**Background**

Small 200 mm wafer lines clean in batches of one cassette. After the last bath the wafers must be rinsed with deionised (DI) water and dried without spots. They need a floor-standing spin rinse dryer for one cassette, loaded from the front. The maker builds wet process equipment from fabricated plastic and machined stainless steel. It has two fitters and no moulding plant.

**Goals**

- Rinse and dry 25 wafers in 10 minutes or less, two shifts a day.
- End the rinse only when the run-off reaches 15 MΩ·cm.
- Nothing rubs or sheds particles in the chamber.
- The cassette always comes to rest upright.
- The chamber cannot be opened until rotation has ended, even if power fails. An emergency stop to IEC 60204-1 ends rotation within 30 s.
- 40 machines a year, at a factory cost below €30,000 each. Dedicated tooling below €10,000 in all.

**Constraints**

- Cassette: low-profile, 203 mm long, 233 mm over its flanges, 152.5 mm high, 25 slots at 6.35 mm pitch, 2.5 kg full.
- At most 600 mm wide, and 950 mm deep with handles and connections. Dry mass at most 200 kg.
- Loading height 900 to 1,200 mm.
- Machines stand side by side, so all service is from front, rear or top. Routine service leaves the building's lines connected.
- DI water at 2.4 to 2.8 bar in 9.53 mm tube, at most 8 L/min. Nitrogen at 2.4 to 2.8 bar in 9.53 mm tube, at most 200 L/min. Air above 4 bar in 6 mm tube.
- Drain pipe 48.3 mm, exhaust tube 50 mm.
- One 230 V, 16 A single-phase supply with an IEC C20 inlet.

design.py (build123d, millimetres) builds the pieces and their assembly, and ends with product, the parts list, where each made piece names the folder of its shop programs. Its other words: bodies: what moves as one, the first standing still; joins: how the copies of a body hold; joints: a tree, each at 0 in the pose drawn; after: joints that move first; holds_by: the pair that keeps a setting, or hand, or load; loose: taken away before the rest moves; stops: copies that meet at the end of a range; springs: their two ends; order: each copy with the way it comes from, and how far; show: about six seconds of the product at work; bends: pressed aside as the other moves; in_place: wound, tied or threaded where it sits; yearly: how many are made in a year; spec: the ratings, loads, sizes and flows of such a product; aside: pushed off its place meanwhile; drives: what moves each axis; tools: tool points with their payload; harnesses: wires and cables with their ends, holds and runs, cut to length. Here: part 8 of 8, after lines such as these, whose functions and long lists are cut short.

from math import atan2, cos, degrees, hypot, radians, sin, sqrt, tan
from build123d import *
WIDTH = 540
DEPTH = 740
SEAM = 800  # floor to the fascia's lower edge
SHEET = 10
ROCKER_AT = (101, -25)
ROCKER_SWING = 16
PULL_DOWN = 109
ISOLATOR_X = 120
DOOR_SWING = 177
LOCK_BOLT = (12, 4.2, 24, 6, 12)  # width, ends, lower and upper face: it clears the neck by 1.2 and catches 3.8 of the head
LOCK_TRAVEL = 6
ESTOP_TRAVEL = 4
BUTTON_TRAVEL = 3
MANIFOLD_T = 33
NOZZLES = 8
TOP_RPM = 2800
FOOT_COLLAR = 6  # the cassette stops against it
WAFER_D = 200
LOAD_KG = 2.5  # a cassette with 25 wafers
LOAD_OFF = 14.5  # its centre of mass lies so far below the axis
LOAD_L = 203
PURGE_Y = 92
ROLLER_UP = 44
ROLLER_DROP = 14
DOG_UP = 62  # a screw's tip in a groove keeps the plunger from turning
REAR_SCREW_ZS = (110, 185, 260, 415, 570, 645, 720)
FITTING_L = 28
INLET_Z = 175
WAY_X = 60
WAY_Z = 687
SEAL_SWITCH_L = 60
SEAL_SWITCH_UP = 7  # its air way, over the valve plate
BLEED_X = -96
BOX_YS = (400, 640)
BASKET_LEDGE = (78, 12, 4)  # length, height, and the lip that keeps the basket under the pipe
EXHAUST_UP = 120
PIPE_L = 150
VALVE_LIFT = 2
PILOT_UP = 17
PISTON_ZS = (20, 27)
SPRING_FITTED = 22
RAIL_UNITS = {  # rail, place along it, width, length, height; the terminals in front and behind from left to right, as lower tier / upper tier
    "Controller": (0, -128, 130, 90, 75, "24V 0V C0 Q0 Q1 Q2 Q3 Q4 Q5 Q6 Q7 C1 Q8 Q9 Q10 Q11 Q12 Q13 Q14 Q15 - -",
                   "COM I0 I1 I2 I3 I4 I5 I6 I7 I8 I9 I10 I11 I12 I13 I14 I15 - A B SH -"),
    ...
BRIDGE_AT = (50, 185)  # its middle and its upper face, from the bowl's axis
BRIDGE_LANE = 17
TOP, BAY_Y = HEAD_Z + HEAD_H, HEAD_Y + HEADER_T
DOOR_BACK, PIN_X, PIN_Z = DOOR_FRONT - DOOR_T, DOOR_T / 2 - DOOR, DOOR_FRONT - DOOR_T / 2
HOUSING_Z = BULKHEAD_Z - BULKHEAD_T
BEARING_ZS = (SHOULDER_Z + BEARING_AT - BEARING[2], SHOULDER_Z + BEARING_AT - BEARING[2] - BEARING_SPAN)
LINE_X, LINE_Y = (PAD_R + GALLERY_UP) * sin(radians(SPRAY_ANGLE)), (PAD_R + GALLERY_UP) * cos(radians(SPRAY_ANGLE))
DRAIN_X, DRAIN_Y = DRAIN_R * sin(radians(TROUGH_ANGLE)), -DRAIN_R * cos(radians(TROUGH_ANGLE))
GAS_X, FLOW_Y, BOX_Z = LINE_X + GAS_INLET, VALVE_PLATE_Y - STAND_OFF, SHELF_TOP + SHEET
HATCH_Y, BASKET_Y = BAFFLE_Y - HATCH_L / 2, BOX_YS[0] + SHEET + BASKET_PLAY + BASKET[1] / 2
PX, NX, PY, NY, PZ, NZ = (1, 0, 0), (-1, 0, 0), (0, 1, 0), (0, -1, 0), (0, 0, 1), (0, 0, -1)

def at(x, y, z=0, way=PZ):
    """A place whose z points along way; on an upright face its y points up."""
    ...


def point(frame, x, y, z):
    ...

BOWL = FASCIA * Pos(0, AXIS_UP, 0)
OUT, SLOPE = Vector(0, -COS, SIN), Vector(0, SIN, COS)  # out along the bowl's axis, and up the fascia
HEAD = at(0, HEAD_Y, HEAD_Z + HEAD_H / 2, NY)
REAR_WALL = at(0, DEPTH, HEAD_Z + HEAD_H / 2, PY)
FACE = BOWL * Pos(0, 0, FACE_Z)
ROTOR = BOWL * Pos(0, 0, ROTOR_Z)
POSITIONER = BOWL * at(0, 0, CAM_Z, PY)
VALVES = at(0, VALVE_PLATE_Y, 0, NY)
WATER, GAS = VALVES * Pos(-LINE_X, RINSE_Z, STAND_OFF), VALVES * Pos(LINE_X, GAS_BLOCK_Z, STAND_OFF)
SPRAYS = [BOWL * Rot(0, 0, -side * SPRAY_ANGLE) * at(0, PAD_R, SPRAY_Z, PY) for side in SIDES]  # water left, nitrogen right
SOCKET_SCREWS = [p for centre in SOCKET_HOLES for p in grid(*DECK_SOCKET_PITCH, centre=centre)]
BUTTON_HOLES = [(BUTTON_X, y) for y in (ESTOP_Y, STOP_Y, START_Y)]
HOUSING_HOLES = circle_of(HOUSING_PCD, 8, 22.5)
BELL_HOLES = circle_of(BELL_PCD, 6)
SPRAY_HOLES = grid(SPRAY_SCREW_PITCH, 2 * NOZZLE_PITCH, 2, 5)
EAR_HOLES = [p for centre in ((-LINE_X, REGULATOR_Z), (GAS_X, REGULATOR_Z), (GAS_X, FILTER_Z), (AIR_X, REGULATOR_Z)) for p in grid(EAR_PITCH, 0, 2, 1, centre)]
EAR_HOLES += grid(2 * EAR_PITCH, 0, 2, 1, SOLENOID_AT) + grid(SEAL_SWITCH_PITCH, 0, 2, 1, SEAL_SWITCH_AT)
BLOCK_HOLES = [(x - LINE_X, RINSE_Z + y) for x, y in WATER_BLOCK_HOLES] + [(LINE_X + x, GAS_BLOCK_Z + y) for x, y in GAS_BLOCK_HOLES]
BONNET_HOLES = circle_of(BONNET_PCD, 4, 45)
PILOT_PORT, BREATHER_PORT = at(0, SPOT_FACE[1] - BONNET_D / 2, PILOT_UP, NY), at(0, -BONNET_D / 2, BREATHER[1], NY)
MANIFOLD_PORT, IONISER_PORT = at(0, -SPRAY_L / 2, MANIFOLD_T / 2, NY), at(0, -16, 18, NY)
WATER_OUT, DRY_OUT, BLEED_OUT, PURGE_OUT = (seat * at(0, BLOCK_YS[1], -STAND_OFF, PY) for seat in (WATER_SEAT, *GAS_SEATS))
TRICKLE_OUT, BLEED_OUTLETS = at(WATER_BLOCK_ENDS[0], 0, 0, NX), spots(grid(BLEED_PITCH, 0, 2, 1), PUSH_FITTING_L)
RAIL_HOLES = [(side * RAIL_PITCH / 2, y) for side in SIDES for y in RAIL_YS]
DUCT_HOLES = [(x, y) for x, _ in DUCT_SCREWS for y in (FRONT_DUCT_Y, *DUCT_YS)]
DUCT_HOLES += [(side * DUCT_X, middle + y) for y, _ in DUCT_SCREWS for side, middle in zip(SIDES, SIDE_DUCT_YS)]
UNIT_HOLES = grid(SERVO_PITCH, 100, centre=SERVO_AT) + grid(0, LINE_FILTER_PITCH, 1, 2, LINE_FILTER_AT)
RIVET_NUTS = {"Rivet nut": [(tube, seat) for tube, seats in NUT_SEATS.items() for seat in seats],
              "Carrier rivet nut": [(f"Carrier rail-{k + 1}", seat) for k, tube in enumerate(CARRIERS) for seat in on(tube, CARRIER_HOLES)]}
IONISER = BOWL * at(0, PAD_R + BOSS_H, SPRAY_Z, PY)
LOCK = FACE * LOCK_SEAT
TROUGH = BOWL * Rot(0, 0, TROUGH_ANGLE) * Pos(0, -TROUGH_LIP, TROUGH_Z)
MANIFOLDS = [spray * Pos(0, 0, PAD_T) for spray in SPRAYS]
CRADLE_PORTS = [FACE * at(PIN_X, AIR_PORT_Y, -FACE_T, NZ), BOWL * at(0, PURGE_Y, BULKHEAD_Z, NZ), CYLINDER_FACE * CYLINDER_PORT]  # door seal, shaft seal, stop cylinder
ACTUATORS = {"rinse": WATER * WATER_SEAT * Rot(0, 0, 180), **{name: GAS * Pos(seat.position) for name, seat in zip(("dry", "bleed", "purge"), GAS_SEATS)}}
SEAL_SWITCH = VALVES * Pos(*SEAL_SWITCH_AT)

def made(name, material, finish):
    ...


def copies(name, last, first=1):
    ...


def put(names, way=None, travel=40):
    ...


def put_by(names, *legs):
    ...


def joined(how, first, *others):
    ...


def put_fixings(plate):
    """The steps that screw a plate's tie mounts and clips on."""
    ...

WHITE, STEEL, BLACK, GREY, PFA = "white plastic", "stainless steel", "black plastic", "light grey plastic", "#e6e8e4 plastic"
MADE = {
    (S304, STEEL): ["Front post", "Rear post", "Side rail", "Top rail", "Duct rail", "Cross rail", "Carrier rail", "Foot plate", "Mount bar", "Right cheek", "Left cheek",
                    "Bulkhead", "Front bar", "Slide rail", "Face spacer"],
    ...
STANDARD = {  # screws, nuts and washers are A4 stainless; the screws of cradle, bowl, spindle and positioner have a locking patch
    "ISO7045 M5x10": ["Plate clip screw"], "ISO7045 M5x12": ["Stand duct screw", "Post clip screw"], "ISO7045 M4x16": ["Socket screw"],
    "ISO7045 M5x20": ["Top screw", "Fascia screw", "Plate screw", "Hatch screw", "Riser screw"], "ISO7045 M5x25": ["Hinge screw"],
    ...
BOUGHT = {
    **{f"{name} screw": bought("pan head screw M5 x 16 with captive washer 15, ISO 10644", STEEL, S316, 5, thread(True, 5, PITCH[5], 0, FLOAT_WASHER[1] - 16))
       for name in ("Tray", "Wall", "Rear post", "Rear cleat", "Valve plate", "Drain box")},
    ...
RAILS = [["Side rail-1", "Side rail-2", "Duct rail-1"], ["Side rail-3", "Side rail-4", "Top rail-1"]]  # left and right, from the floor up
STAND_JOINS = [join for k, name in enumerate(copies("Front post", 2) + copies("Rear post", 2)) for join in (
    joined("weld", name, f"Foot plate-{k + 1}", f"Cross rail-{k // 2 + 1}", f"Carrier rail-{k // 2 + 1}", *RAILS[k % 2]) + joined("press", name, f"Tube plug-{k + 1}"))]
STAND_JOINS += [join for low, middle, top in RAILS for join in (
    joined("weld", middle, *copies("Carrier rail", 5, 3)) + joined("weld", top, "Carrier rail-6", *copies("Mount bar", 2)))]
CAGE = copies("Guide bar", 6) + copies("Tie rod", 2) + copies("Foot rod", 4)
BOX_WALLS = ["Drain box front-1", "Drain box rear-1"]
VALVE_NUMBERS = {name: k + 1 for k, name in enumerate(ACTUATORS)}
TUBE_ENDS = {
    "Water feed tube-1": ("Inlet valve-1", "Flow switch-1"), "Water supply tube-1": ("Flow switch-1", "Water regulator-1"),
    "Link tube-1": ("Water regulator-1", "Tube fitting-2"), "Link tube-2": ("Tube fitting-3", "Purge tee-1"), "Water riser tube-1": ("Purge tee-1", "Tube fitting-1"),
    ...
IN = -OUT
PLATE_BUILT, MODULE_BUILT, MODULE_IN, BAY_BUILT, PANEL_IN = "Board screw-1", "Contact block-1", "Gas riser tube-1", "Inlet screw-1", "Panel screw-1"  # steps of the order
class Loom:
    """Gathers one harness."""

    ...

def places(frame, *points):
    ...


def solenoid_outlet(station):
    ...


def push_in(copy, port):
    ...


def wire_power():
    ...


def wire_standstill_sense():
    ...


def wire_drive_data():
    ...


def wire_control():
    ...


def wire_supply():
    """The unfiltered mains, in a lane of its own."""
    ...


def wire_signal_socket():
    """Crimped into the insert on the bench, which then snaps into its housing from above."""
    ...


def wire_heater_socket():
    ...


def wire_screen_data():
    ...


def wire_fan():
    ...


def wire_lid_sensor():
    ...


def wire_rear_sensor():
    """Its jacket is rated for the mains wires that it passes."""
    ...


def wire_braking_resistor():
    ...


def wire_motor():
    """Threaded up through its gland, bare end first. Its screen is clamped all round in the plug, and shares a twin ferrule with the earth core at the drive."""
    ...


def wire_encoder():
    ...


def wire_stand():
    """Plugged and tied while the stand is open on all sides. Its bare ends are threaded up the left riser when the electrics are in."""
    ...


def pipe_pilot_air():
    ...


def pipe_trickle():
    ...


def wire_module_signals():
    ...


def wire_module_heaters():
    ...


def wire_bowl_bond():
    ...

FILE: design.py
def pipe_module():
    """The tails are pushed into their fittings from the front, behind the lower panel, when the module is in."""
    loom, later = Loom("Module tubes", MODULE_BUILT), {"after": MODULE_IN}
    seal, shaft, cylinder = (push_in(f"Push fitting-{k + 1}", port) for k, port in enumerate(CRADLE_PORTS))
    bleeds = [push_in("Bleed restrictor-1", GAS * BLEED_OUT * outlet) for outlet in BLEED_OUTLETS]
    loom.tube("PU", "door seal", ("Seal pressure switch-1", SEAL_SWITCH * at(0, SEAL_SWITCH_L / 2, SEAL_SWITCH_UP, PY)), seal, **later)
    loom.tube("PU", "positioner", solenoid_outlet("positioner"), cylinder, **later)
    loom.tube("PFA", "ioniser", bleeds[0], push_in("Static eliminator-1", IONISER * IONISER_PORT), **later)
    loom.tube("PFA", "shaft seal", bleeds[1], shaft, **later)
    behind = loom.hold("behind the plate", (WAY_X, 280, WAY_Z + 5), PY)
    loom.run("door seal feed", 200, point(VALVES, -WAY_X + 5, WAY_Z, -5), (0, 250, WAY_Z + 5), behind)
    loom.run("positioner feed", 240, *places(GAS, (BLEED_X + 35, -35, 30), (BLEED_X + 35, 35, 30)), loom.tie("over the manifold", 4),
             160, *places(VALVES, (WAY_X + 6, WAY_Z, 8), (WAY_X + 6, WAY_Z, -20)), behind)
    for name, x in (("ioniser feed", -8), ("shaft seal feed", -2)):
        loom.run(name, 160, point(VALVES, WAY_X + x, WAY_Z - 3, -5), behind)
    below, above = loom.tie("tubes below", 9.6), loom.tie("tubes above", 9.6)
    loom.run(behind, 210, (85, 345, 720), below, 180, above, cover="spiral")
    loom.run(above, 265, *places(BOWL, (100, 80, -380), (90, 135, -470)), "positioner")
    loom.run(above, 210, *places(BOWL, (75, 70, -370), (15, PURGE_Y, -385)), "shaft seal")
    first, second, third, leg = [loom.bridge(number, -1, d) for number, d in ((1, 4), (2, 4), (3, 6.8), (4, 6.8))]
    loom.run(above, 160, point(BOWL, 75, 70, -345), leg, 105, point(BOWL, BRIDGE_AT[0] - BRIDGE_LANE, BRIDGE_AT[1] + 5, HOUSING_Z - 8), third, 105, "ioniser")
    loom.run(third, 102, second, 102, first, 100, loom.clip("seal tube right"), 102, loom.clip("seal tube left"), 135, point(BOWL, -160, 180, -65), "door seal")
    return loom


LOOMS = [wire_stand(), wire_fan(), wire_lid_sensor(), wire_rear_sensor(), wire_signal_socket(), wire_heater_socket(), wire_supply(), wire_power(), wire_control(),
         wire_standstill_sense(), wire_drive_data(), wire_screen_data(), wire_braking_resistor(), wire_motor(), wire_encoder(),
         wire_module_signals(), wire_module_heaters(), wire_bowl_bond(), pipe_pilot_air(), pipe_trickle(), pipe_module()]

product = {
    "name": "Spin rinse dryer",
    "yearly": 40,
    "pieces": {
        **{name: made(name, material, finish) for (material, finish), names in MADE.items() for name in names},
        **{name: {"bought": standard, "finish": STEEL} for standard, names in STANDARD.items() for name in names},
        **BOUGHT,
    },
    "bodies": {
        "frame": ["Front post-1"],  # it takes in the cradle and the bowl, which float on four rubber mounts
        "rotor": ["Rotor plate-1", "Rotor ring-1", *CAGE, "Trim weight-1", "Balance weight-1", "Ring weight-1", *copies("Retaining rod", 2), *copies("Rod sleeve", 2), "Rotor hoop-1",
                  "Rod retainer-1", *copies("Retainer screw", 2), *copies("Rotor bolt", 6), *copies("Rotor screw", 2), *copies("Safety washer", 8), *copies("Small safety washer", 2),
                  "Drive plate-1", "Pilot cap-1", "Cap O-ring-1", "Draw bolt-1", "Draw washer-1", "Hub-1", "Shaft-1", "Seal sleeve-1", "Key-1", *copies("Bearing inner ring", 2), "Shaft nut-1",
                  "Stop cam-1", "Cam key-1", "Coupling-1", "Motor shaft-1"],
        "plunger": ["Plunger-1", "Roller pin-1", "Roller inner ring-1", "Cylinder rod-1"], "cam roller": ["Cam roller-1"],
        "door": ["Door-1", "Window-1", "Door seal-1", "Bead ring-1", *copies("Window screw", 6), "Handle-1", *copies("Handle screw", 2), "Door magnet-1", "Magnet plug-3",
                 "Passage plug-1", "Lock pin-1"],
        "lock bolt": ["Lock bolt-1"],
        "lower panel": ["Lower panel-1", "Pull cup-1", *copies("Strike", 4), *copies("Strike screw", 4)],
        "mushroom": ["Mushroom-1"], "stop button": ["Stop button-1"], "start button": ["Start button-1"], "rocker": ["Rocker-1"], "isolator knob": ["Isolator knob-1"],
        **{f"{name} stem": [f"{piece}-{k}" for piece in ("Valve piston", "Poppet", "Poppet O-ring", "Piston O-ring", "Rod O-ring")] for name, k in VALVE_NUMBERS.items()},
    },
    "joins": [
        # TIG welds
        *STAND_JOINS,
        *joined("weld", "Bulkhead-1", "Right cheek-1", "Left cheek-1"), *joined("weld", "Front bar-1", "Right cheek-1", "Left cheek-1"),
        *joined("weld", "Bowl shell-1", "Bowl ring-1", "Bowl back-1", "Trough-1", "Trough end-1", "Ioniser boss-1", *copies("Spray pad", 2)),
        *joined("weld", "Bowl back-1", "Trough-1", "Drain stub-1"), ["Trough end-1", "Trough-1", "weld"], ["Face plate-1", "Bowl ring-1", "weld"],
        *joined("weld", "Rotor plate-1", *CAGE, *copies("Retaining rod", 2), "Trim weight-1", "Balance weight-1"), *joined("weld", "Rotor hoop-1", *CAGE),
        *joined("weld", "Rotor ring-1", *CAGE, "Ring weight-1"), ["Hub-1", "Drive plate-1", "weld"],
        # hot-gas welds in PP and PVDF
        *joined("weld", "Left wall-1", "Header-1", "Rear wall-1", "Deck-1", *copies("Cleat", 3), "Sensor cleat-1"), ["Pull cup-1", "Lower panel-1", "weld"],
        *joined("weld", "Right wall-1", "Header-1", "Rear wall-1", "Deck-1", *copies("Cleat", 6, 4), "Sensor cleat-2"), *joined("weld", "Deck-1", "Header-1", "Rear wall-1"),
        *joined("weld", "Drain box floor-1", *copies("Drain box side", 2), *BOX_WALLS), ["Tray drain-1", "Drip tray-1", "weld"],
        *joined("weld", "Drain box ramp-1", *copies("Drain box side", 2), *BOX_WALLS, "Baffle-1"),
        *[join for k in (1, 2) for join in joined("weld", f"Drain box side-{k}", *BOX_WALLS, *copies("Baffle", 2), f"Basket ledge-{k}")],
        *joined("weld", "Drain box top-1", *copies("Drain box side", 2), *BOX_WALLS, "Down pipe-1"),
        *joined("weld", "Drain box rear-1", "Drain pipe-1", "Exhaust pipe-1"), ["Drain union-1", "Drain pipe-1", "weld"],
        *joined("weld", "Door-1", "Passage plug-1", "Magnet plug-3"), ["Magnet plug-1", "Top cover-1", "weld"], ["Magnet plug-2", "Rear cover-1", "weld"],
        ["Passage plug-2", "Seal plate-1", "weld"], ["Gas block plug-1", "Gas block-1", "weld"],
        # rivet nuts, fits, clips and tape
        *[[f"{name}-{k + 1}", tube, "stake"] for name, nuts in RIVET_NUTS.items() for k, (tube, seat) in enumerate(nuts)],
        ["Upper hinge pin-1", "Upper hinge block-1", "press"], ["Lower hinge pin-1", "Lower hinge block-1", "press"], ["Shaft seal-1", "Bearing housing-1", "press"],
        *[[sleeve, rod, "press"] for sleeve, rod in zip(copies("Rod sleeve", 2), copies("Retaining rod", 2))],
        *joined("press", "Shaft-1", *copies("Bearing inner ring", 2), "Seal sleeve-1"), *joined("clamp", "Coupling-1", "Shaft-1", "Motor shaft-1"),
        ["Roller pin-1", "Plunger-1", "press"], *joined("press", "Face plate-1", *copies("Hinge dowel", 4)),
        *joined("press", "Fascia-1", *copies("Screw cap", 6), *copies("Tag stud", 4)), *joined("press", "Deck-1", *copies("Deck grommet", 2)),
        ["Deck grommet-3", "Valve plate-1", "press"],
        *joined("snap", "Control panel-1", "Touch screen-1", "Resistivity meter-1", "Power switch-1"),  # screen and meter come with their own panel clamps
        *[[f"{name}-1", f"DIN rail-{unit[0] + 1}", "snap"] for name, unit in RAIL_UNITS.items()],
        *[[cover, duct, "snap"] for cover, duct in zip(copies("Duct cover", 8), [*copies("Wire duct", 4), "Stand duct-1", "Signal duct-1", "Side duct-1", "Front duct-1"])],
        ["Bead ring-1", "Door seal-1", "glue"],  # bonded hot with FKM cement
        # the name plate is stuck on with transfer tape for PP, and the heating pads are self-adhesive
        ["Name plate-1", "Fascia-1", "glue"], *joined("glue", "Bowl shell-1", *copies("Bowl heater", 2)), ["Leak sensor-1", "Drip tray-1", "rests"],
        *[["Chip basket-1", ledge, "rests"] for ledge in copies("Basket ledge", 2)],
        # each union nut swages a ferrule onto its tube, and each push-in collet bites into its own; both can be undone
        *[join for tube, ends in TUBE_ENDS.items() for join in joined("crimp", tube, *ends)], ["Filter clip-1", "Gas filter-1", "clamp"],
        # the hose is stretched over its pipes and clipped
        *joined("press", "Drain hose-1", "Drain stub-1", "Down pipe-1"), *joined("clamp", "Drain hose-1", *copies("Hose clip", 2)),
    ],
    "joints": [
        {"name": "rotor", "type": "hinge", "on": "frame", "moves": "rotor", "at": list(point(BOWL, 0, 0, BEARING_ZS[0])), "axis": list(OUT)},
        {"name": "positioner", "type": "slide", "on": "frame", "moves": "plunger", "at": list(point(POSITIONER, 0, 0, DOG_UP)), "axis": list(-SLOPE), "range": [0, ROLLER_DROP]},
        {"name": "cam roller", "type": "hinge", "on": "plunger", "moves": "cam roller", "at": list(point(POSITIONER, 0, 0, ROLLER_UP)), "axis": list(OUT)},
        # the door falls shut on its leaning hinge, and the guard lock holds it without air or power
        {"name": "door lock", "type": "slide", "on": "frame", "moves": "lock bolt", "at": list(point(LOCK, 0, LOCK_BOLT[2] / 2, sum(LOCK_BOLT[3:]) / 2)),
         "axis": list(LOCK.y_axis.direction), "range": [0, LOCK_TRAVEL]},
        {"name": "door", "type": "hinge", "on": "frame", "moves": "door", "at": list(point(BOWL, PIN_X, 0, PIN_Z)), "axis": list(-SLOPE), "range": [0, DOOR_SWING], "holds_by": "hand",
         "after": {"door lock": LOCK_TRAVEL}},
        # the lower panel has no guide: it stands on the foot plates and sticks to four magnetic catches
        {"name": "lower panel", "type": "slide", "on": "frame", "moves": "lower panel", "at": [0, 0, SEAM - PULL_DOWN], "axis": list(NY), "range": [0, 150], "loose": True},
        {"name": "emergency stop", "type": "slide", "on": "frame", "moves": "mushroom", "at": list(point(FACE, *BUTTON_HOLES[0], 0)), "axis": list(IN), "range": [0, ESTOP_TRAVEL]},
        {"name": "stop", "type": "slide", "on": "frame", "moves": "stop button", "at": list(point(FACE, *BUTTON_HOLES[1], 0)), "axis": list(IN), "range": [0, BUTTON_TRAVEL]},
        {"name": "start", "type": "slide", "on": "frame", "moves": "start button", "at": list(point(FACE, *BUTTON_HOLES[2], 0)), "axis": list(IN), "range": [0, BUTTON_TRAVEL]},
        {"name": "power", "type": "hinge", "on": "frame", "moves": "rocker", "at": list(point(HEAD, *ROCKER_AT, 0)), "axis": list(PX), "range": [0, ROCKER_SWING],
         "holds_by": ["Power switch-1", "Rocker-1"]},
        {"name": "isolator", "type": "hinge", "on": "frame", "moves": "isolator knob", "at": list(point(REAR_WALL, -ISOLATOR_X, 0, 0)), "axis": list(PY), "range": [0, 90],
         "holds_by": ["Isolator-1", "Isolator knob-1"]},
        *[{"name": f"{name} valve", "type": "slide", "on": "frame", "moves": f"{name} stem", "at": list(point(place, 0, 0, PILOT_UP)), "axis": list(place.z_axis.direction),
           "range": [0, VALVE_LIFT]} for name, place in ACTUATORS.items()],
    ],
    "stops": [{"joint": "door", "at": 0, "between": ["Door-1", "Door buffer-1"]}, {"joint": "door", "at": DOOR_SWING, "between": ["Door-1", "Screw cap-3"]},
              {"joint": "positioner", "at": ROLLER_DROP, "between": ["Cam roller-1", "Stop cam-1"]},
              *[{"joint": f"{name} valve", "at": 0, "between": [f"Poppet-{k}", "Water block-1" if name == "rinse" else "Gas block-1"]} for name, k in VALVE_NUMBERS.items()],
              *[{"joint": f"{name} valve", "at": VALVE_LIFT, "between": [f"Valve piston-{k}", f"Valve cap-{k}"]} for name, k in VALVE_NUMBERS.items()]],

    "springs": [{"copy": f"Valve spring-{k}", "from": [f"{name} stem", list(point(ACTUATORS[name], 0, 0, PISTON_ZS[1]))],
                 "to": ["frame", list(point(ACTUATORS[name], 0, 0, PISTON_ZS[1] + SPRING_FITTED))]} for name, k in VALVE_NUMBERS.items()],
    "bends": [[f"Diaphragm-{k}", f"Poppet-{k}"] for k in VALVE_NUMBERS.values()],
    "drives": [{"joint": "rotor", "by": ["Motor case-1", "Motor shaft-1"], "rated": 2.39, "peak": 7.1, "speed": 6 * TOP_RPM, "brake": False},
               {"joint": "door lock", "by": ["Guard lock-1", "Lock bolt-1"], "rated": 5, "peak": 8, "speed": 100, "brake": False},
               # 4 bar on a piston of 25, less its spring
               {"joint": "positioner", "by": ["Stop cylinder-1", "Cylinder rod-1"], "rated": 160, "peak": 170, "speed": 50, "brake": False},
               # 4 bar under a piston of 32, against its spring
               *[{"joint": f"{name} valve", "by": [f"Valve bonnet-{k}", f"Valve piston-{k}"], "rated": 275, "peak": 275, "speed": 30, "brake": False}
                 for name, k in VALVE_NUMBERS.items()]],
    # The rotor is balanced with its full cassette against the collars, and must not run without it.
    # The wafers cannot cross the axis: from 670 rpm they stay pressed into their slots, so the rinse runs at 700.
    "tools": [{"on": "Rotor plate-1", "at": list(point(ROTOR, 0, -LOAD_OFF, FOOT_COLLAR + LOAD_L / 2)), "payload_kg": LOAD_KG}],
    "harnesses": [loom.harness for loom in LOOMS],
    "order": [
        {"group": "left side", "steps": [put("Front post-1"), put(RAILS[0], PY), put("Rear post-1", PY)]},
        {"group": "right side", "steps": [put("Front post-2"), put(RAILS[1], PY), put("Rear post-2", PY)]},
        put("@left side"), put(copies("Cross rail", 2) + copies("Carrier rail", 6), PX), put("@right side", PX), put(copies("Foot plate", 4), NZ), put(copies("Mount bar", 2), PZ),
        *[put([f"{name}-{k + 1}" for name, nuts in RIVET_NUTS.items() for k, (tube, seat) in enumerate(nuts) if seat.z_axis.direction == Vector(way)], way)
          for way in (NX, PX, NY, PY, PZ)],
        *[step for k in range(1, 5) for step in ({"group": f"foot {k}", "steps": [put(f"Levelling foot-{k}"), put(f"Foot nut-{k}", PZ, 60)]}, put(f"@foot {k}", NZ, 50))],
        put(copies("Tube plug", 4), PZ), put("Drip tray-1", NY, DEPTH), put("Tray drain-1", PZ, 70), put(copies("Tray screw", 4), PZ), put("Leak sensor-1", PZ),
        put(["Magnet catch-1", "Magnet catch-3"], PX), put(["Magnet catch-2", "Magnet catch-4"], NX),
        put([f"Catch screw-{k}" for k in (1, 2, 5, 6)], PX), put([f"Catch screw-{k}" for k in (3, 4, 7, 8)], NX),
        put_by("Stand duct-1", (20, 0, 0), (0, 0, -100), (-200, 0, 0)), put(copies("Stand duct screw", 2), PX, 50), *put_fixings("rear post"),
        *[{"group": f"box side {k}", "steps": [put(f"Drain box side-{k}"), put(f"Basket ledge-{k}", way)]} for k, way in ((1, PX), (2, NX))],
        {"group": "drain box", "steps": [
            put("Drain box floor-1"), put("@box side 1", PZ), put("Drain box ramp-1", PX), put(copies("Baffle", 2), PX), put("@box side 2", PX),
            put("Drain box front-1", NY), put("Drain box rear-1", PY), put("Drain box top-1", PZ), put("Push fitting O-ring-8", PZ), put("Push fitting-8", PZ),
            put(["Drain pipe-1", "Exhaust pipe-1"], PY), put("Drain union-1", PY), put("Boss O-ring-2", NY), put("Resistivity probe-1", NY, 70),
            put("Flow switch-1", NZ), put(copies("Flow switch screw", 2), NZ)]},
        put_by("@drain box", (0, 0, 90), (0, 420, 0)), put(copies("Drain box screw", 4), PZ), put("Down pipe-1", PZ, 470),
        put_by("Chip basket-1", (0, 0, BASKET_LEDGE[2] + 1), (0, HATCH_Y - BASKET_Y, 0), (0, 0, 120)),
        put("Hatch gasket-1", PZ), put("Hatch cover-1", PZ), put(copies("Hatch screw", 4), PZ),
        *[{"group": f"poppet {k}", "steps": [put(f"Poppet-{k}"), put(f"Poppet O-ring-{k}", NY)]} for k in VALVE_NUMBERS.values()],
        *[{"group": f"actuator {k}", "steps": [
            put(f"Valve piston-{k}"), put([f"Piston O-ring-{k}", f"Rod O-ring-{k}"], PY), put(f"Valve bonnet-{k}", PY), put(f"Diaphragm-{k}", PY), put(f"@poppet {k}", PY),
            *[put(f"{piece}-{k + 3}", (ACTUATORS[name] * PILOT_PORT).z_axis.direction) for piece in ("Push fitting O-ring", "Push fitting")]]} for name, k in VALVE_NUMBERS.items()],
        {"group": "water valve", "steps": [
            put("Water block-1"), put("Fitting O-ring-3", NZ), put("Tube fitting-2", NZ), put("Fitting O-ring-4", PZ), put("Tube fitting-3", PZ),
            put("Fitting O-ring-12", NX), put("Trickle restrictor-1", NX)]},
        {"group": "air set", "steps": [put("Solenoid bank-1"), put("Air link tube-1", NZ), put("Air regulator-1", NZ)]},
        {"group": "valves", "steps": [
            put("Gas block-1"), put("Gas block plug-1", PX), put("Fitting O-ring-5", NZ), put("Tube fitting-4", NZ), put("Fitting O-ring-6", PX), put("Gallery plug-1", PX),
            put("Fitting O-ring-7", NX), put("Tube fitting-5", NX), put(copies("Fitting O-ring", 11, 8), PZ),
            put(["Tube fitting-6", "Bleed restrictor-1", *copies("Pressure switch", 2)], PZ), put("Link tube-5", NX), put("Purge tee-1", NX),
            put(["Link tube-2", "Link tube-4"], NZ), put("@water valve", NZ), put("Gas filter-1", NZ), put(["Link tube-1", "Link tube-3"], NZ),
            put(["Water regulator-1", "Gas regulator-1"], NZ), put("Valve plate-1", PY), put("@air set", NY, 60),
            put(["Filter clip-1", "Seal pressure switch-1", "Deck grommet-3"], NY, 60), *put_fixings("valve plate"),
            put(copies("Valve screw", len(EAR_HOLES)) + copies("Block screw", len(BLOCK_HOLES)), NY, 90),
            put(copies("Rim O-ring", 4), NY), *[put(f"@actuator {k}", NY) for k in VALVE_NUMBERS.values()], put(copies("Valve spring", 4), NY), put(copies("Valve cap", 4), NY),
            put(copies("Bonnet screw", 4 * len(BONNET_HOLES)), NY, 70)]},
        put("@valves", PZ, 600), *[put(copies("Valve plate screw", 4)[row::2], NY) for row in (0, 1)], *put_fixings("valve plate back"),
        put(copies("Shock mount", 4), PZ), put(copies("Slide rail", 2), PZ), put(copies("Rail screw", 4), PZ),
        put(["Earth lug-2", "Braking resistor-1"], PZ), put(["Earth screw-2", *copies("Resistor screw", 2)], PZ),
        {"group": "bowl", "steps": [
            put("Bowl shell-1"), *[put(f"Spray pad-{k + 1}", spray.z_axis.direction) for k, spray in enumerate(SPRAYS)], put("Trough-1", -TROUGH.y_axis.direction),
            put("Trough end-1", -TROUGH.y_axis.direction), put("Ioniser boss-1", SLOPE), put("Bowl back-1", IN), put("Drain stub-1", IN), put("Bowl ring-1", OUT), put("Face plate-1", OUT)]},
        {"group": "bowl with buttons", "steps": [
            put("@bowl"), put(["Stop bezel-1", "Stop button-1"], OUT), put(["Start bezel-1", "Start button-1"], OUT), put(copies("Contact block", 3, 2), IN),
            put("Earth lug-4", IN), put(["Guard lock-1", "Lock bolt-1"], IN), put(copies("Lock screw", 2) + ["Earth screw-4"], IN), *put_fixings("face plate")]},
        *[{"group": f"nozzle {n + 1}", "steps": [put(nozzle), *[put(f"Nozzle {name}-{n + 1}", SPRAYS[n // NOZZLES].z_axis.direction) for name in ("nut", "washer")]]}
          for n, nozzle in enumerate(copies("Nozzle", NOZZLES) + copies("Gas nozzle", NOZZLES))],
        *[{"group": f"manifold {k + 1}", "steps": [put(f"Spray manifold-{k + 1}"), *[put(f"@nozzle {k * NOZZLES + n + 1}", -spray.z_axis.direction) for n in range(NOZZLES)],
                                                   put(f"Fitting O-ring-{k + 1}", IN), put(("Tube fitting-1", "Final filter-1")[k], IN)]} for k, spray in enumerate(SPRAYS)],
        {"group": "shaft", "steps": [
            put("Shaft-1"), put(["Bearing inner ring-1", "Bearing outer ring-1"], OUT, 100), put(["Bearing inner ring-2", "Bearing outer ring-2"], IN, 80),
            put("Seal sleeve-1", OUT, 80), put("Shaft nut-1", IN, 60), put(["Key-1", "Cam key-1"], SLOPE), put("Stop cam-1", IN, 50)]},
        {"group": "plunger", "steps": [
            put("Plunger-1"), put(["Roller inner ring-1", "Cam roller-1"], -SLOPE), put("Roller pin-1", OUT), put(["Stop cylinder-1", "Cylinder rod-1"], SLOPE),
            put("Push fitting O-ring-3", PX), put("Push fitting-3", PX)]},
        {"group": "hub", "steps": [put("Drive plate-1"), put("Hub-1", IN)]},
        {"group": "pilot cap", "steps": [put("Pilot cap-1"), put("Cap O-ring-1", IN)]},
        {"group": "rotor", "steps": [
            put("Rotor plate-1"), put(CAGE + copies("Retaining rod", 2) + ["Trim weight-1", "Balance weight-1"], OUT), put("Rotor hoop-1", OUT, 110), put("Rotor ring-1", OUT),
            put("Ring weight-1", SLOPE), put(copies("Rod sleeve", 2), OUT, 250), put("Rod retainer-1", OUT),
            put(copies("Safety washer", 8, 5), OUT), put(copies("Retainer screw", 2) + copies("Rotor bolt", 6, 5), OUT)]},
        {"group": "upper pin", "steps": [put("Upper hinge pin-1"), put("Pin O-ring-1", -SLOPE), put("Pin O-ring-2", SLOPE)]},
        {"group": "upper hinge", "steps": [put("Upper hinge block-1"), put("@upper pin", -SLOPE), put("Port O-ring-1", IN)]},
        {"group": "lower hinge", "steps": [put("Lower hinge block-1"), put("Lower hinge pin-1", SLOPE), put("Thrust washer-1", SLOPE)]},
        {"group": "door seal", "steps": [put("Bead ring-1"), put("Door seal-1", OUT)]},  # the tyre is stretched over its ring
        {"group": "door", "steps": [
            put("Door-1"), put("Handle-1", OUT), put(copies("Handle screw", 2) + ["Door magnet-1"], IN), put(["Magnet plug-3", "Lock pin-1"], IN), put("Passage plug-1", NX),
            put("@door seal", IN), put("Window-1", IN), put(copies("Window screw", 6), OUT), put("@upper hinge", SLOPE, 90), put("@lower hinge", -SLOPE, 90)]},
        {"group": "seal plate", "steps": [put("Seal plate-1"), put("Passage plug-2", SLOPE), put(["Seal plate O-ring-1", "Port O-ring-2"], IN)]},
        {"group": "heater", "steps": [put("Gas heater-1"), put("Hot gas pipe-1", SLOPE), put(copies("Cable gland", 2), IN)]},
        {"group": "process module", "steps": [
            put("Left cheek-1"), put(["Bulkhead-1", "Front bar-1"], PX), put("Right cheek-1", PX), put("Bearing housing-1", IN), put(copies("Housing screw", len(HOUSING_HOLES)), IN),
            put("Shaft seal-1", OUT, 50), put("@bowl with buttons", OUT, 400), put(copies("Push fitting O-ring", 2), IN),
            put(copies("Bowl screw", 4) + copies("Push fitting", 2) + ["Door sensor-1", "Vibration switch-1", "Earth lug-3", "Earth lug-5"], IN),
            put(["Earth screw-3", "Earth screw-5"], IN), *put_fixings("bulkhead"), *put_fixings("right cheek"), *put_fixings("left cheek"),
            put("Loom bridge-1", IN), put(copies("Bridge screw", 4), IN), put(copies("Face spacer", 4), -SLOPE, 18),
            put(copies("Face screw", 4) + copies("Hinge dowel", 4) + ["Door buffer-1"], OUT),
            put("Bowl heater-1", NX, 15), put("Bowl heater-2", PX, 15), put("Boss O-ring-1", SLOPE), put("Static eliminator-1", SLOPE),
            *[step for k, spray in enumerate(SPRAYS) for way in [spray.z_axis.direction] for step in (
                put(f"Manifold gasket-{k + 1}", way), put(f"@manifold {k + 1}", way),
                *[put(copies(f"Manifold {name}", len(SPRAY_HOLES) * (k + 1), len(SPRAY_HOLES) * k + 1), way) for name in ("washer", "screw")])],
            put("@shaft", IN, 180), put(["Wave spring-1", "Coupling-1"], IN, 80),
            put("Motor bell-1", IN, 90), put(copies("Bell screw", len(BELL_HOLES)), IN, 100), put(["Motor case-1", "Motor shaft-1"], IN, 50), put(copies("Motor screw", 4), IN, 130),
            put("Plunger guide-1", SLOPE), put(copies("Guide screw", 2), SLOPE, 50), put("@plunger", SLOPE, 60), put(copies("Cylinder screw", 2), SLOPE, 70), put("Dog screw-1", NX),
            put("@seal plate", OUT, 330), put(copies("Seal plate screw", 8), OUT, 320), put("@hub", OUT, 370), put("Draw washer-1", OUT, 300), put("Draw bolt-1", OUT, 320),
            put("@pilot cap", OUT, 300), put("@rotor", OUT, 300), put(copies("Safety washer", 4) + copies("Small safety washer", 2), OUT, 300),
            put(copies("Rotor bolt", 4) + copies("Rotor screw", 2), OUT, 300),
            put("@heater", IN, 30), put(copies("Heater screw", 4), IN),
            put(["Emergency stop-1", "Mushroom-1"], OUT), put("Contact block-1", IN),
            {**put("@door", OUT, 60), "aside": {"Lock bolt-1": list(LOCK.y_axis.direction * LOCK_TRAVEL)}}, put(copies("Hinge screw", 4), OUT)]},
        {"group": "drain hose", "steps": [put("Drain hose-1"), put("Hose clip-1", OUT), put("Hose clip-2", NZ)]},
        put("@drain hose", PZ),
        {"group": "utility plate", "steps": [
            put("Utility plate-1"), put("Inlet valve-1", NY), put(["Union nut-1", "Inlet union-1", "Air inlet-1"], PY), put(["Union nut-2", "Air inlet nut-1"], NY)]},
        put("@utility plate", PY, 160), put(copies("Rear post screw", 4), PY),
        *[{"put": [f"{name} tube-1"], "in_place": "threaded"} for name in ("Water feed", "Water supply", "Gas supply", "Air supply")],
        put_by("Duct cover-5", (20, 0, 0), (0, 0, -100), (0, 500, 0)),  # over the stand's harness, whose tail waits coiled until the electrics are in
        {"group": "right wall", "steps": [put("Right wall-1"), put(copies("Cleat", 6, 4) + ["Sensor cleat-2"], NX)]},
        {"group": "cabinet", "steps": [
            put("Left wall-1"), put(copies("Cleat", 3) + ["Sensor cleat-1", "Deck-1"], PX), put("@right wall", PX), put("Header-1", NY), put("Rear wall-1", PY),
            put(copies("Deck grommet", 2), PZ), put(["Signal socket-1", "Heater socket-1", *copies("Cable gland", 4, 3)], NZ), put(copies("Socket screw", len(SOCKET_SCREWS)), NZ),
            put("Cover sensor-2", NX), put(copies("Sensor screw", 4, 3), NX),
            put("Wire duct-3", PX, 20), *put_fixings("left riser"), put("Wire duct-4", NX, 20), *put_fixings("right riser")]},
        put("@cabinet", PZ, 1300), put(copies("Wall screw", 6), NX), put(copies("Wall screw", 12, 7), PX),
        put("@process module", NY, DEPTH),
        *[put_by(copies(name, first + 1, first), (0, 0, 18), (0, way, 0)) for name in ("Mount washer", "Mount screw") for first, way in ((1, -120), (3, 260))],
        *[{"put": [f"{name} riser tube-1"], "in_place": "threaded"} for name in ("Water", "Gas")],
        {"group": "electrics", "steps": [
            put("Mounting plate-1"), put(copies("DIN rail", 2) + copies("Wire duct", 2) + copies("Board pillar", 4) + ["Servo drive-1", "Line filter-1", "Earth lug-1"], PZ),
            put("Front duct-1", PZ), put(["Signal duct-1", "Side duct-1"], PZ, 50), *put_fixings("mounting plate"),
            put(copies("Gear screw", len(RAIL_HOLES + UNIT_HOLES)) + copies("Duct screw", len(DUCT_HOLES)) + ["Earth screw-1"], PZ, 80),
            put([f"{name}-1" for name in RAIL_UNITS] + ["Interface board-1"], PZ), put(copies("Board screw", 4), PZ)]},
        put(copies("Plate spacer", 4), PZ, 160), put("@electrics", PZ, 160), put(copies("Plate screw", 4), PZ, 170), put("Cover sensor-1", PX), put(copies("Sensor screw", 2), PX),
        put("Fan-1", PZ, 130), put("Isolator-1", PZ, 130), put("Isolator knob-1", PY), put(copies("Fan screw", 4) + copies("Isolator screw", 4) + ["Mains inlet-1"], PY),
        put(copies("Fan nut", 4), NY, 15), put(copies("Inlet screw", 2), PY), put("Duct cover-8", PZ, 160),
        {"group": "controls", "steps": [
            put("Control panel-1"), put(["Touch screen-1", "Screen glass-1"], NY), put(["Resistivity meter-1", "Meter display-1"], NY, 110), put(["Power switch-1", "Rocker-1"], NY),
            put(["Green lamp-1", "Amber lamp-1", "Alarm lamp-1"], NY, 60), put(copies("Lamp nut", 3) + ["Buzzer-1"], PY, 50), put(copies("Buzzer screw", 2), PY)]},
        put("@controls", NY, 120), put(copies("Panel screw", 8), NY),
        put("Fascia-1", OUT, 70), put(copies("Fascia screw", 6) + copies("Tag stud", 4) + ["Name plate-1"], OUT), put(copies("Screw cap", 6), OUT),
        put(copies("Duct cover", 2), PZ, 160), put_by("Duct cover-6", (0, 0, 55), (20, 0, 0), (0, 0, 100)), put("Duct cover-7", PZ, 160),
        put_by("Duct cover-3", (20, 0, 0), (0, 200, 0)), put_by("Duct cover-4", (-20, 0, 0), (0, 200, 0)),
        {"group": "top cover", "steps": [put("Top cover-1"), put("Cover magnet-1", NZ), put("Magnet plug-1", NZ)]},
        {"group": "rear cover", "steps": [put("Rear cover-1"), put("Cover magnet-2", NY), put("Magnet plug-2", NY)]},
        put("@top cover", PZ), put(copies("Top screw", 6), PZ), put("Service panel-1", PY), put("@rear cover", PY),
        put(copies("Rear post screw", 2 * len(REAR_SCREW_ZS), 5) + copies("Rear cleat screw", 6), PY),
        {"group": "lower panel", "steps": [put("Lower panel-1"), put("Pull cup-1", PY), put(copies("Strike", 4), PY), put(copies("Strike screw", 4), PY)]},
        put("@lower panel", NY),
    ],
    "show": [
        {"move": {"start": BUTTON_TRAVEL}, "seconds": 0.2}, {"move": {"start": 0}, "seconds": 0.2},
        {"move": {"rinse valve": VALVE_LIFT, "bleed valve": VALVE_LIFT}, "seconds": 0.1}, {"move": {"rotor": 360}, "seconds": 1.4},
        {"move": {"rinse valve": 0, "purge valve": VALVE_LIFT}, "seconds": 0.1}, {"move": {"purge valve": 0, "dry valve": VALVE_LIFT}, "seconds": 0.1},
        {"move": {"rotor": 1440}, "seconds": 2}, {"move": {"dry valve": 0, "positioner": ROLLER_DROP}, "seconds": 0.3},
        {"move": {"door lock": LOCK_TRAVEL}, "seconds": 0.1}, {"move": {"door": 110}, "seconds": 1.2}, {"move": {"door": 0}, "seconds": 1.2},
        {"move": {"door lock": 0, "positioner": 0, "bleed valve": 0}, "seconds": 0.2},
    ],
    "spec": {"size": [WIDTH, None, round(TOP)], "grams": 150000,
             "wafer": WAFER_D, "rpm": TOP_RPM, "volts": 230, "watts": 2500, "bar": 2.8, "range_c": [20, 70], "meets": ["DI water", "N2"],  # the pilot air needs 4 bar
             "hot": {"Bowl heater-1": 60, "Bowl heater-2": 60, "Gas heater-1": 70},
             "wetted": ["Bowl shell-1", "Bowl back-1", "Bowl ring-1", "Trough-1", "Window-1", "Door seal-1", "Seal plate-1", "Drive plate-1", "Rotor plate-1", "Rotor ring-1",
                        "Rotor hoop-1", *CAGE, *copies("Rod sleeve", 2), *copies("Spray manifold", 2), "Water block-1", "Gas block-1", *copies("Poppet", 4),
                        *copies("Diaphragm", 4), "Hot gas pipe-1", *copies("Spray pad", 2), *copies("Manifold gasket", 2), "Rod retainer-1", "Hub-1",
                        "Balance weight-1", "Ring weight-1", "Trim weight-1", "Pilot cap-1"],  # so are the nozzles, tubes, fittings and small parts in the bowl, and the drain
             "flows": [{"of": medium, "bar": 2.8, "in": [x, DEPTH + FITTING_L - 4, INLET_Z], "out": list(point(manifold, 0, 0, MANIFOLD_T / 2)), "bore": 6,
                        "open": {valve: VALVE_LIFT}, "shut": {valve: 0}}
                       for medium, x, manifold, valve in zip(("water", "nitrogen"), (-LINE_X, GAS_X), MANIFOLDS, ("rinse valve", "dry valve"))],
             "loads": [{"joint": "rotor", "newton_metres": 7.1}],
             "mates": [["Rotor ring-1", "low-profile cassette 200"], ["Inlet valve-1", "compression 3/8"], ["Inlet union-1", "compression 3/8"], ["Air inlet-1", "push-in 6"],
                       ["Drain union-1", "socket union DN40"], ["Exhaust pipe-1", "tube 50", [DRAIN_X, BOX_YS[1] - SHEET + PIPE_L, BOX_Z + EXHAUST_UP], list(PY)],
                       ["Mains inlet-1", "IEC C20"], ["Drain box front-1", "G1/2"], ["Spray manifold-1", "G1/4"], ["Spray manifold-2", "G1/4"], ["Gas block-1", "G1/4"],
                       ["Water block-1", "G1/4"]]},
}
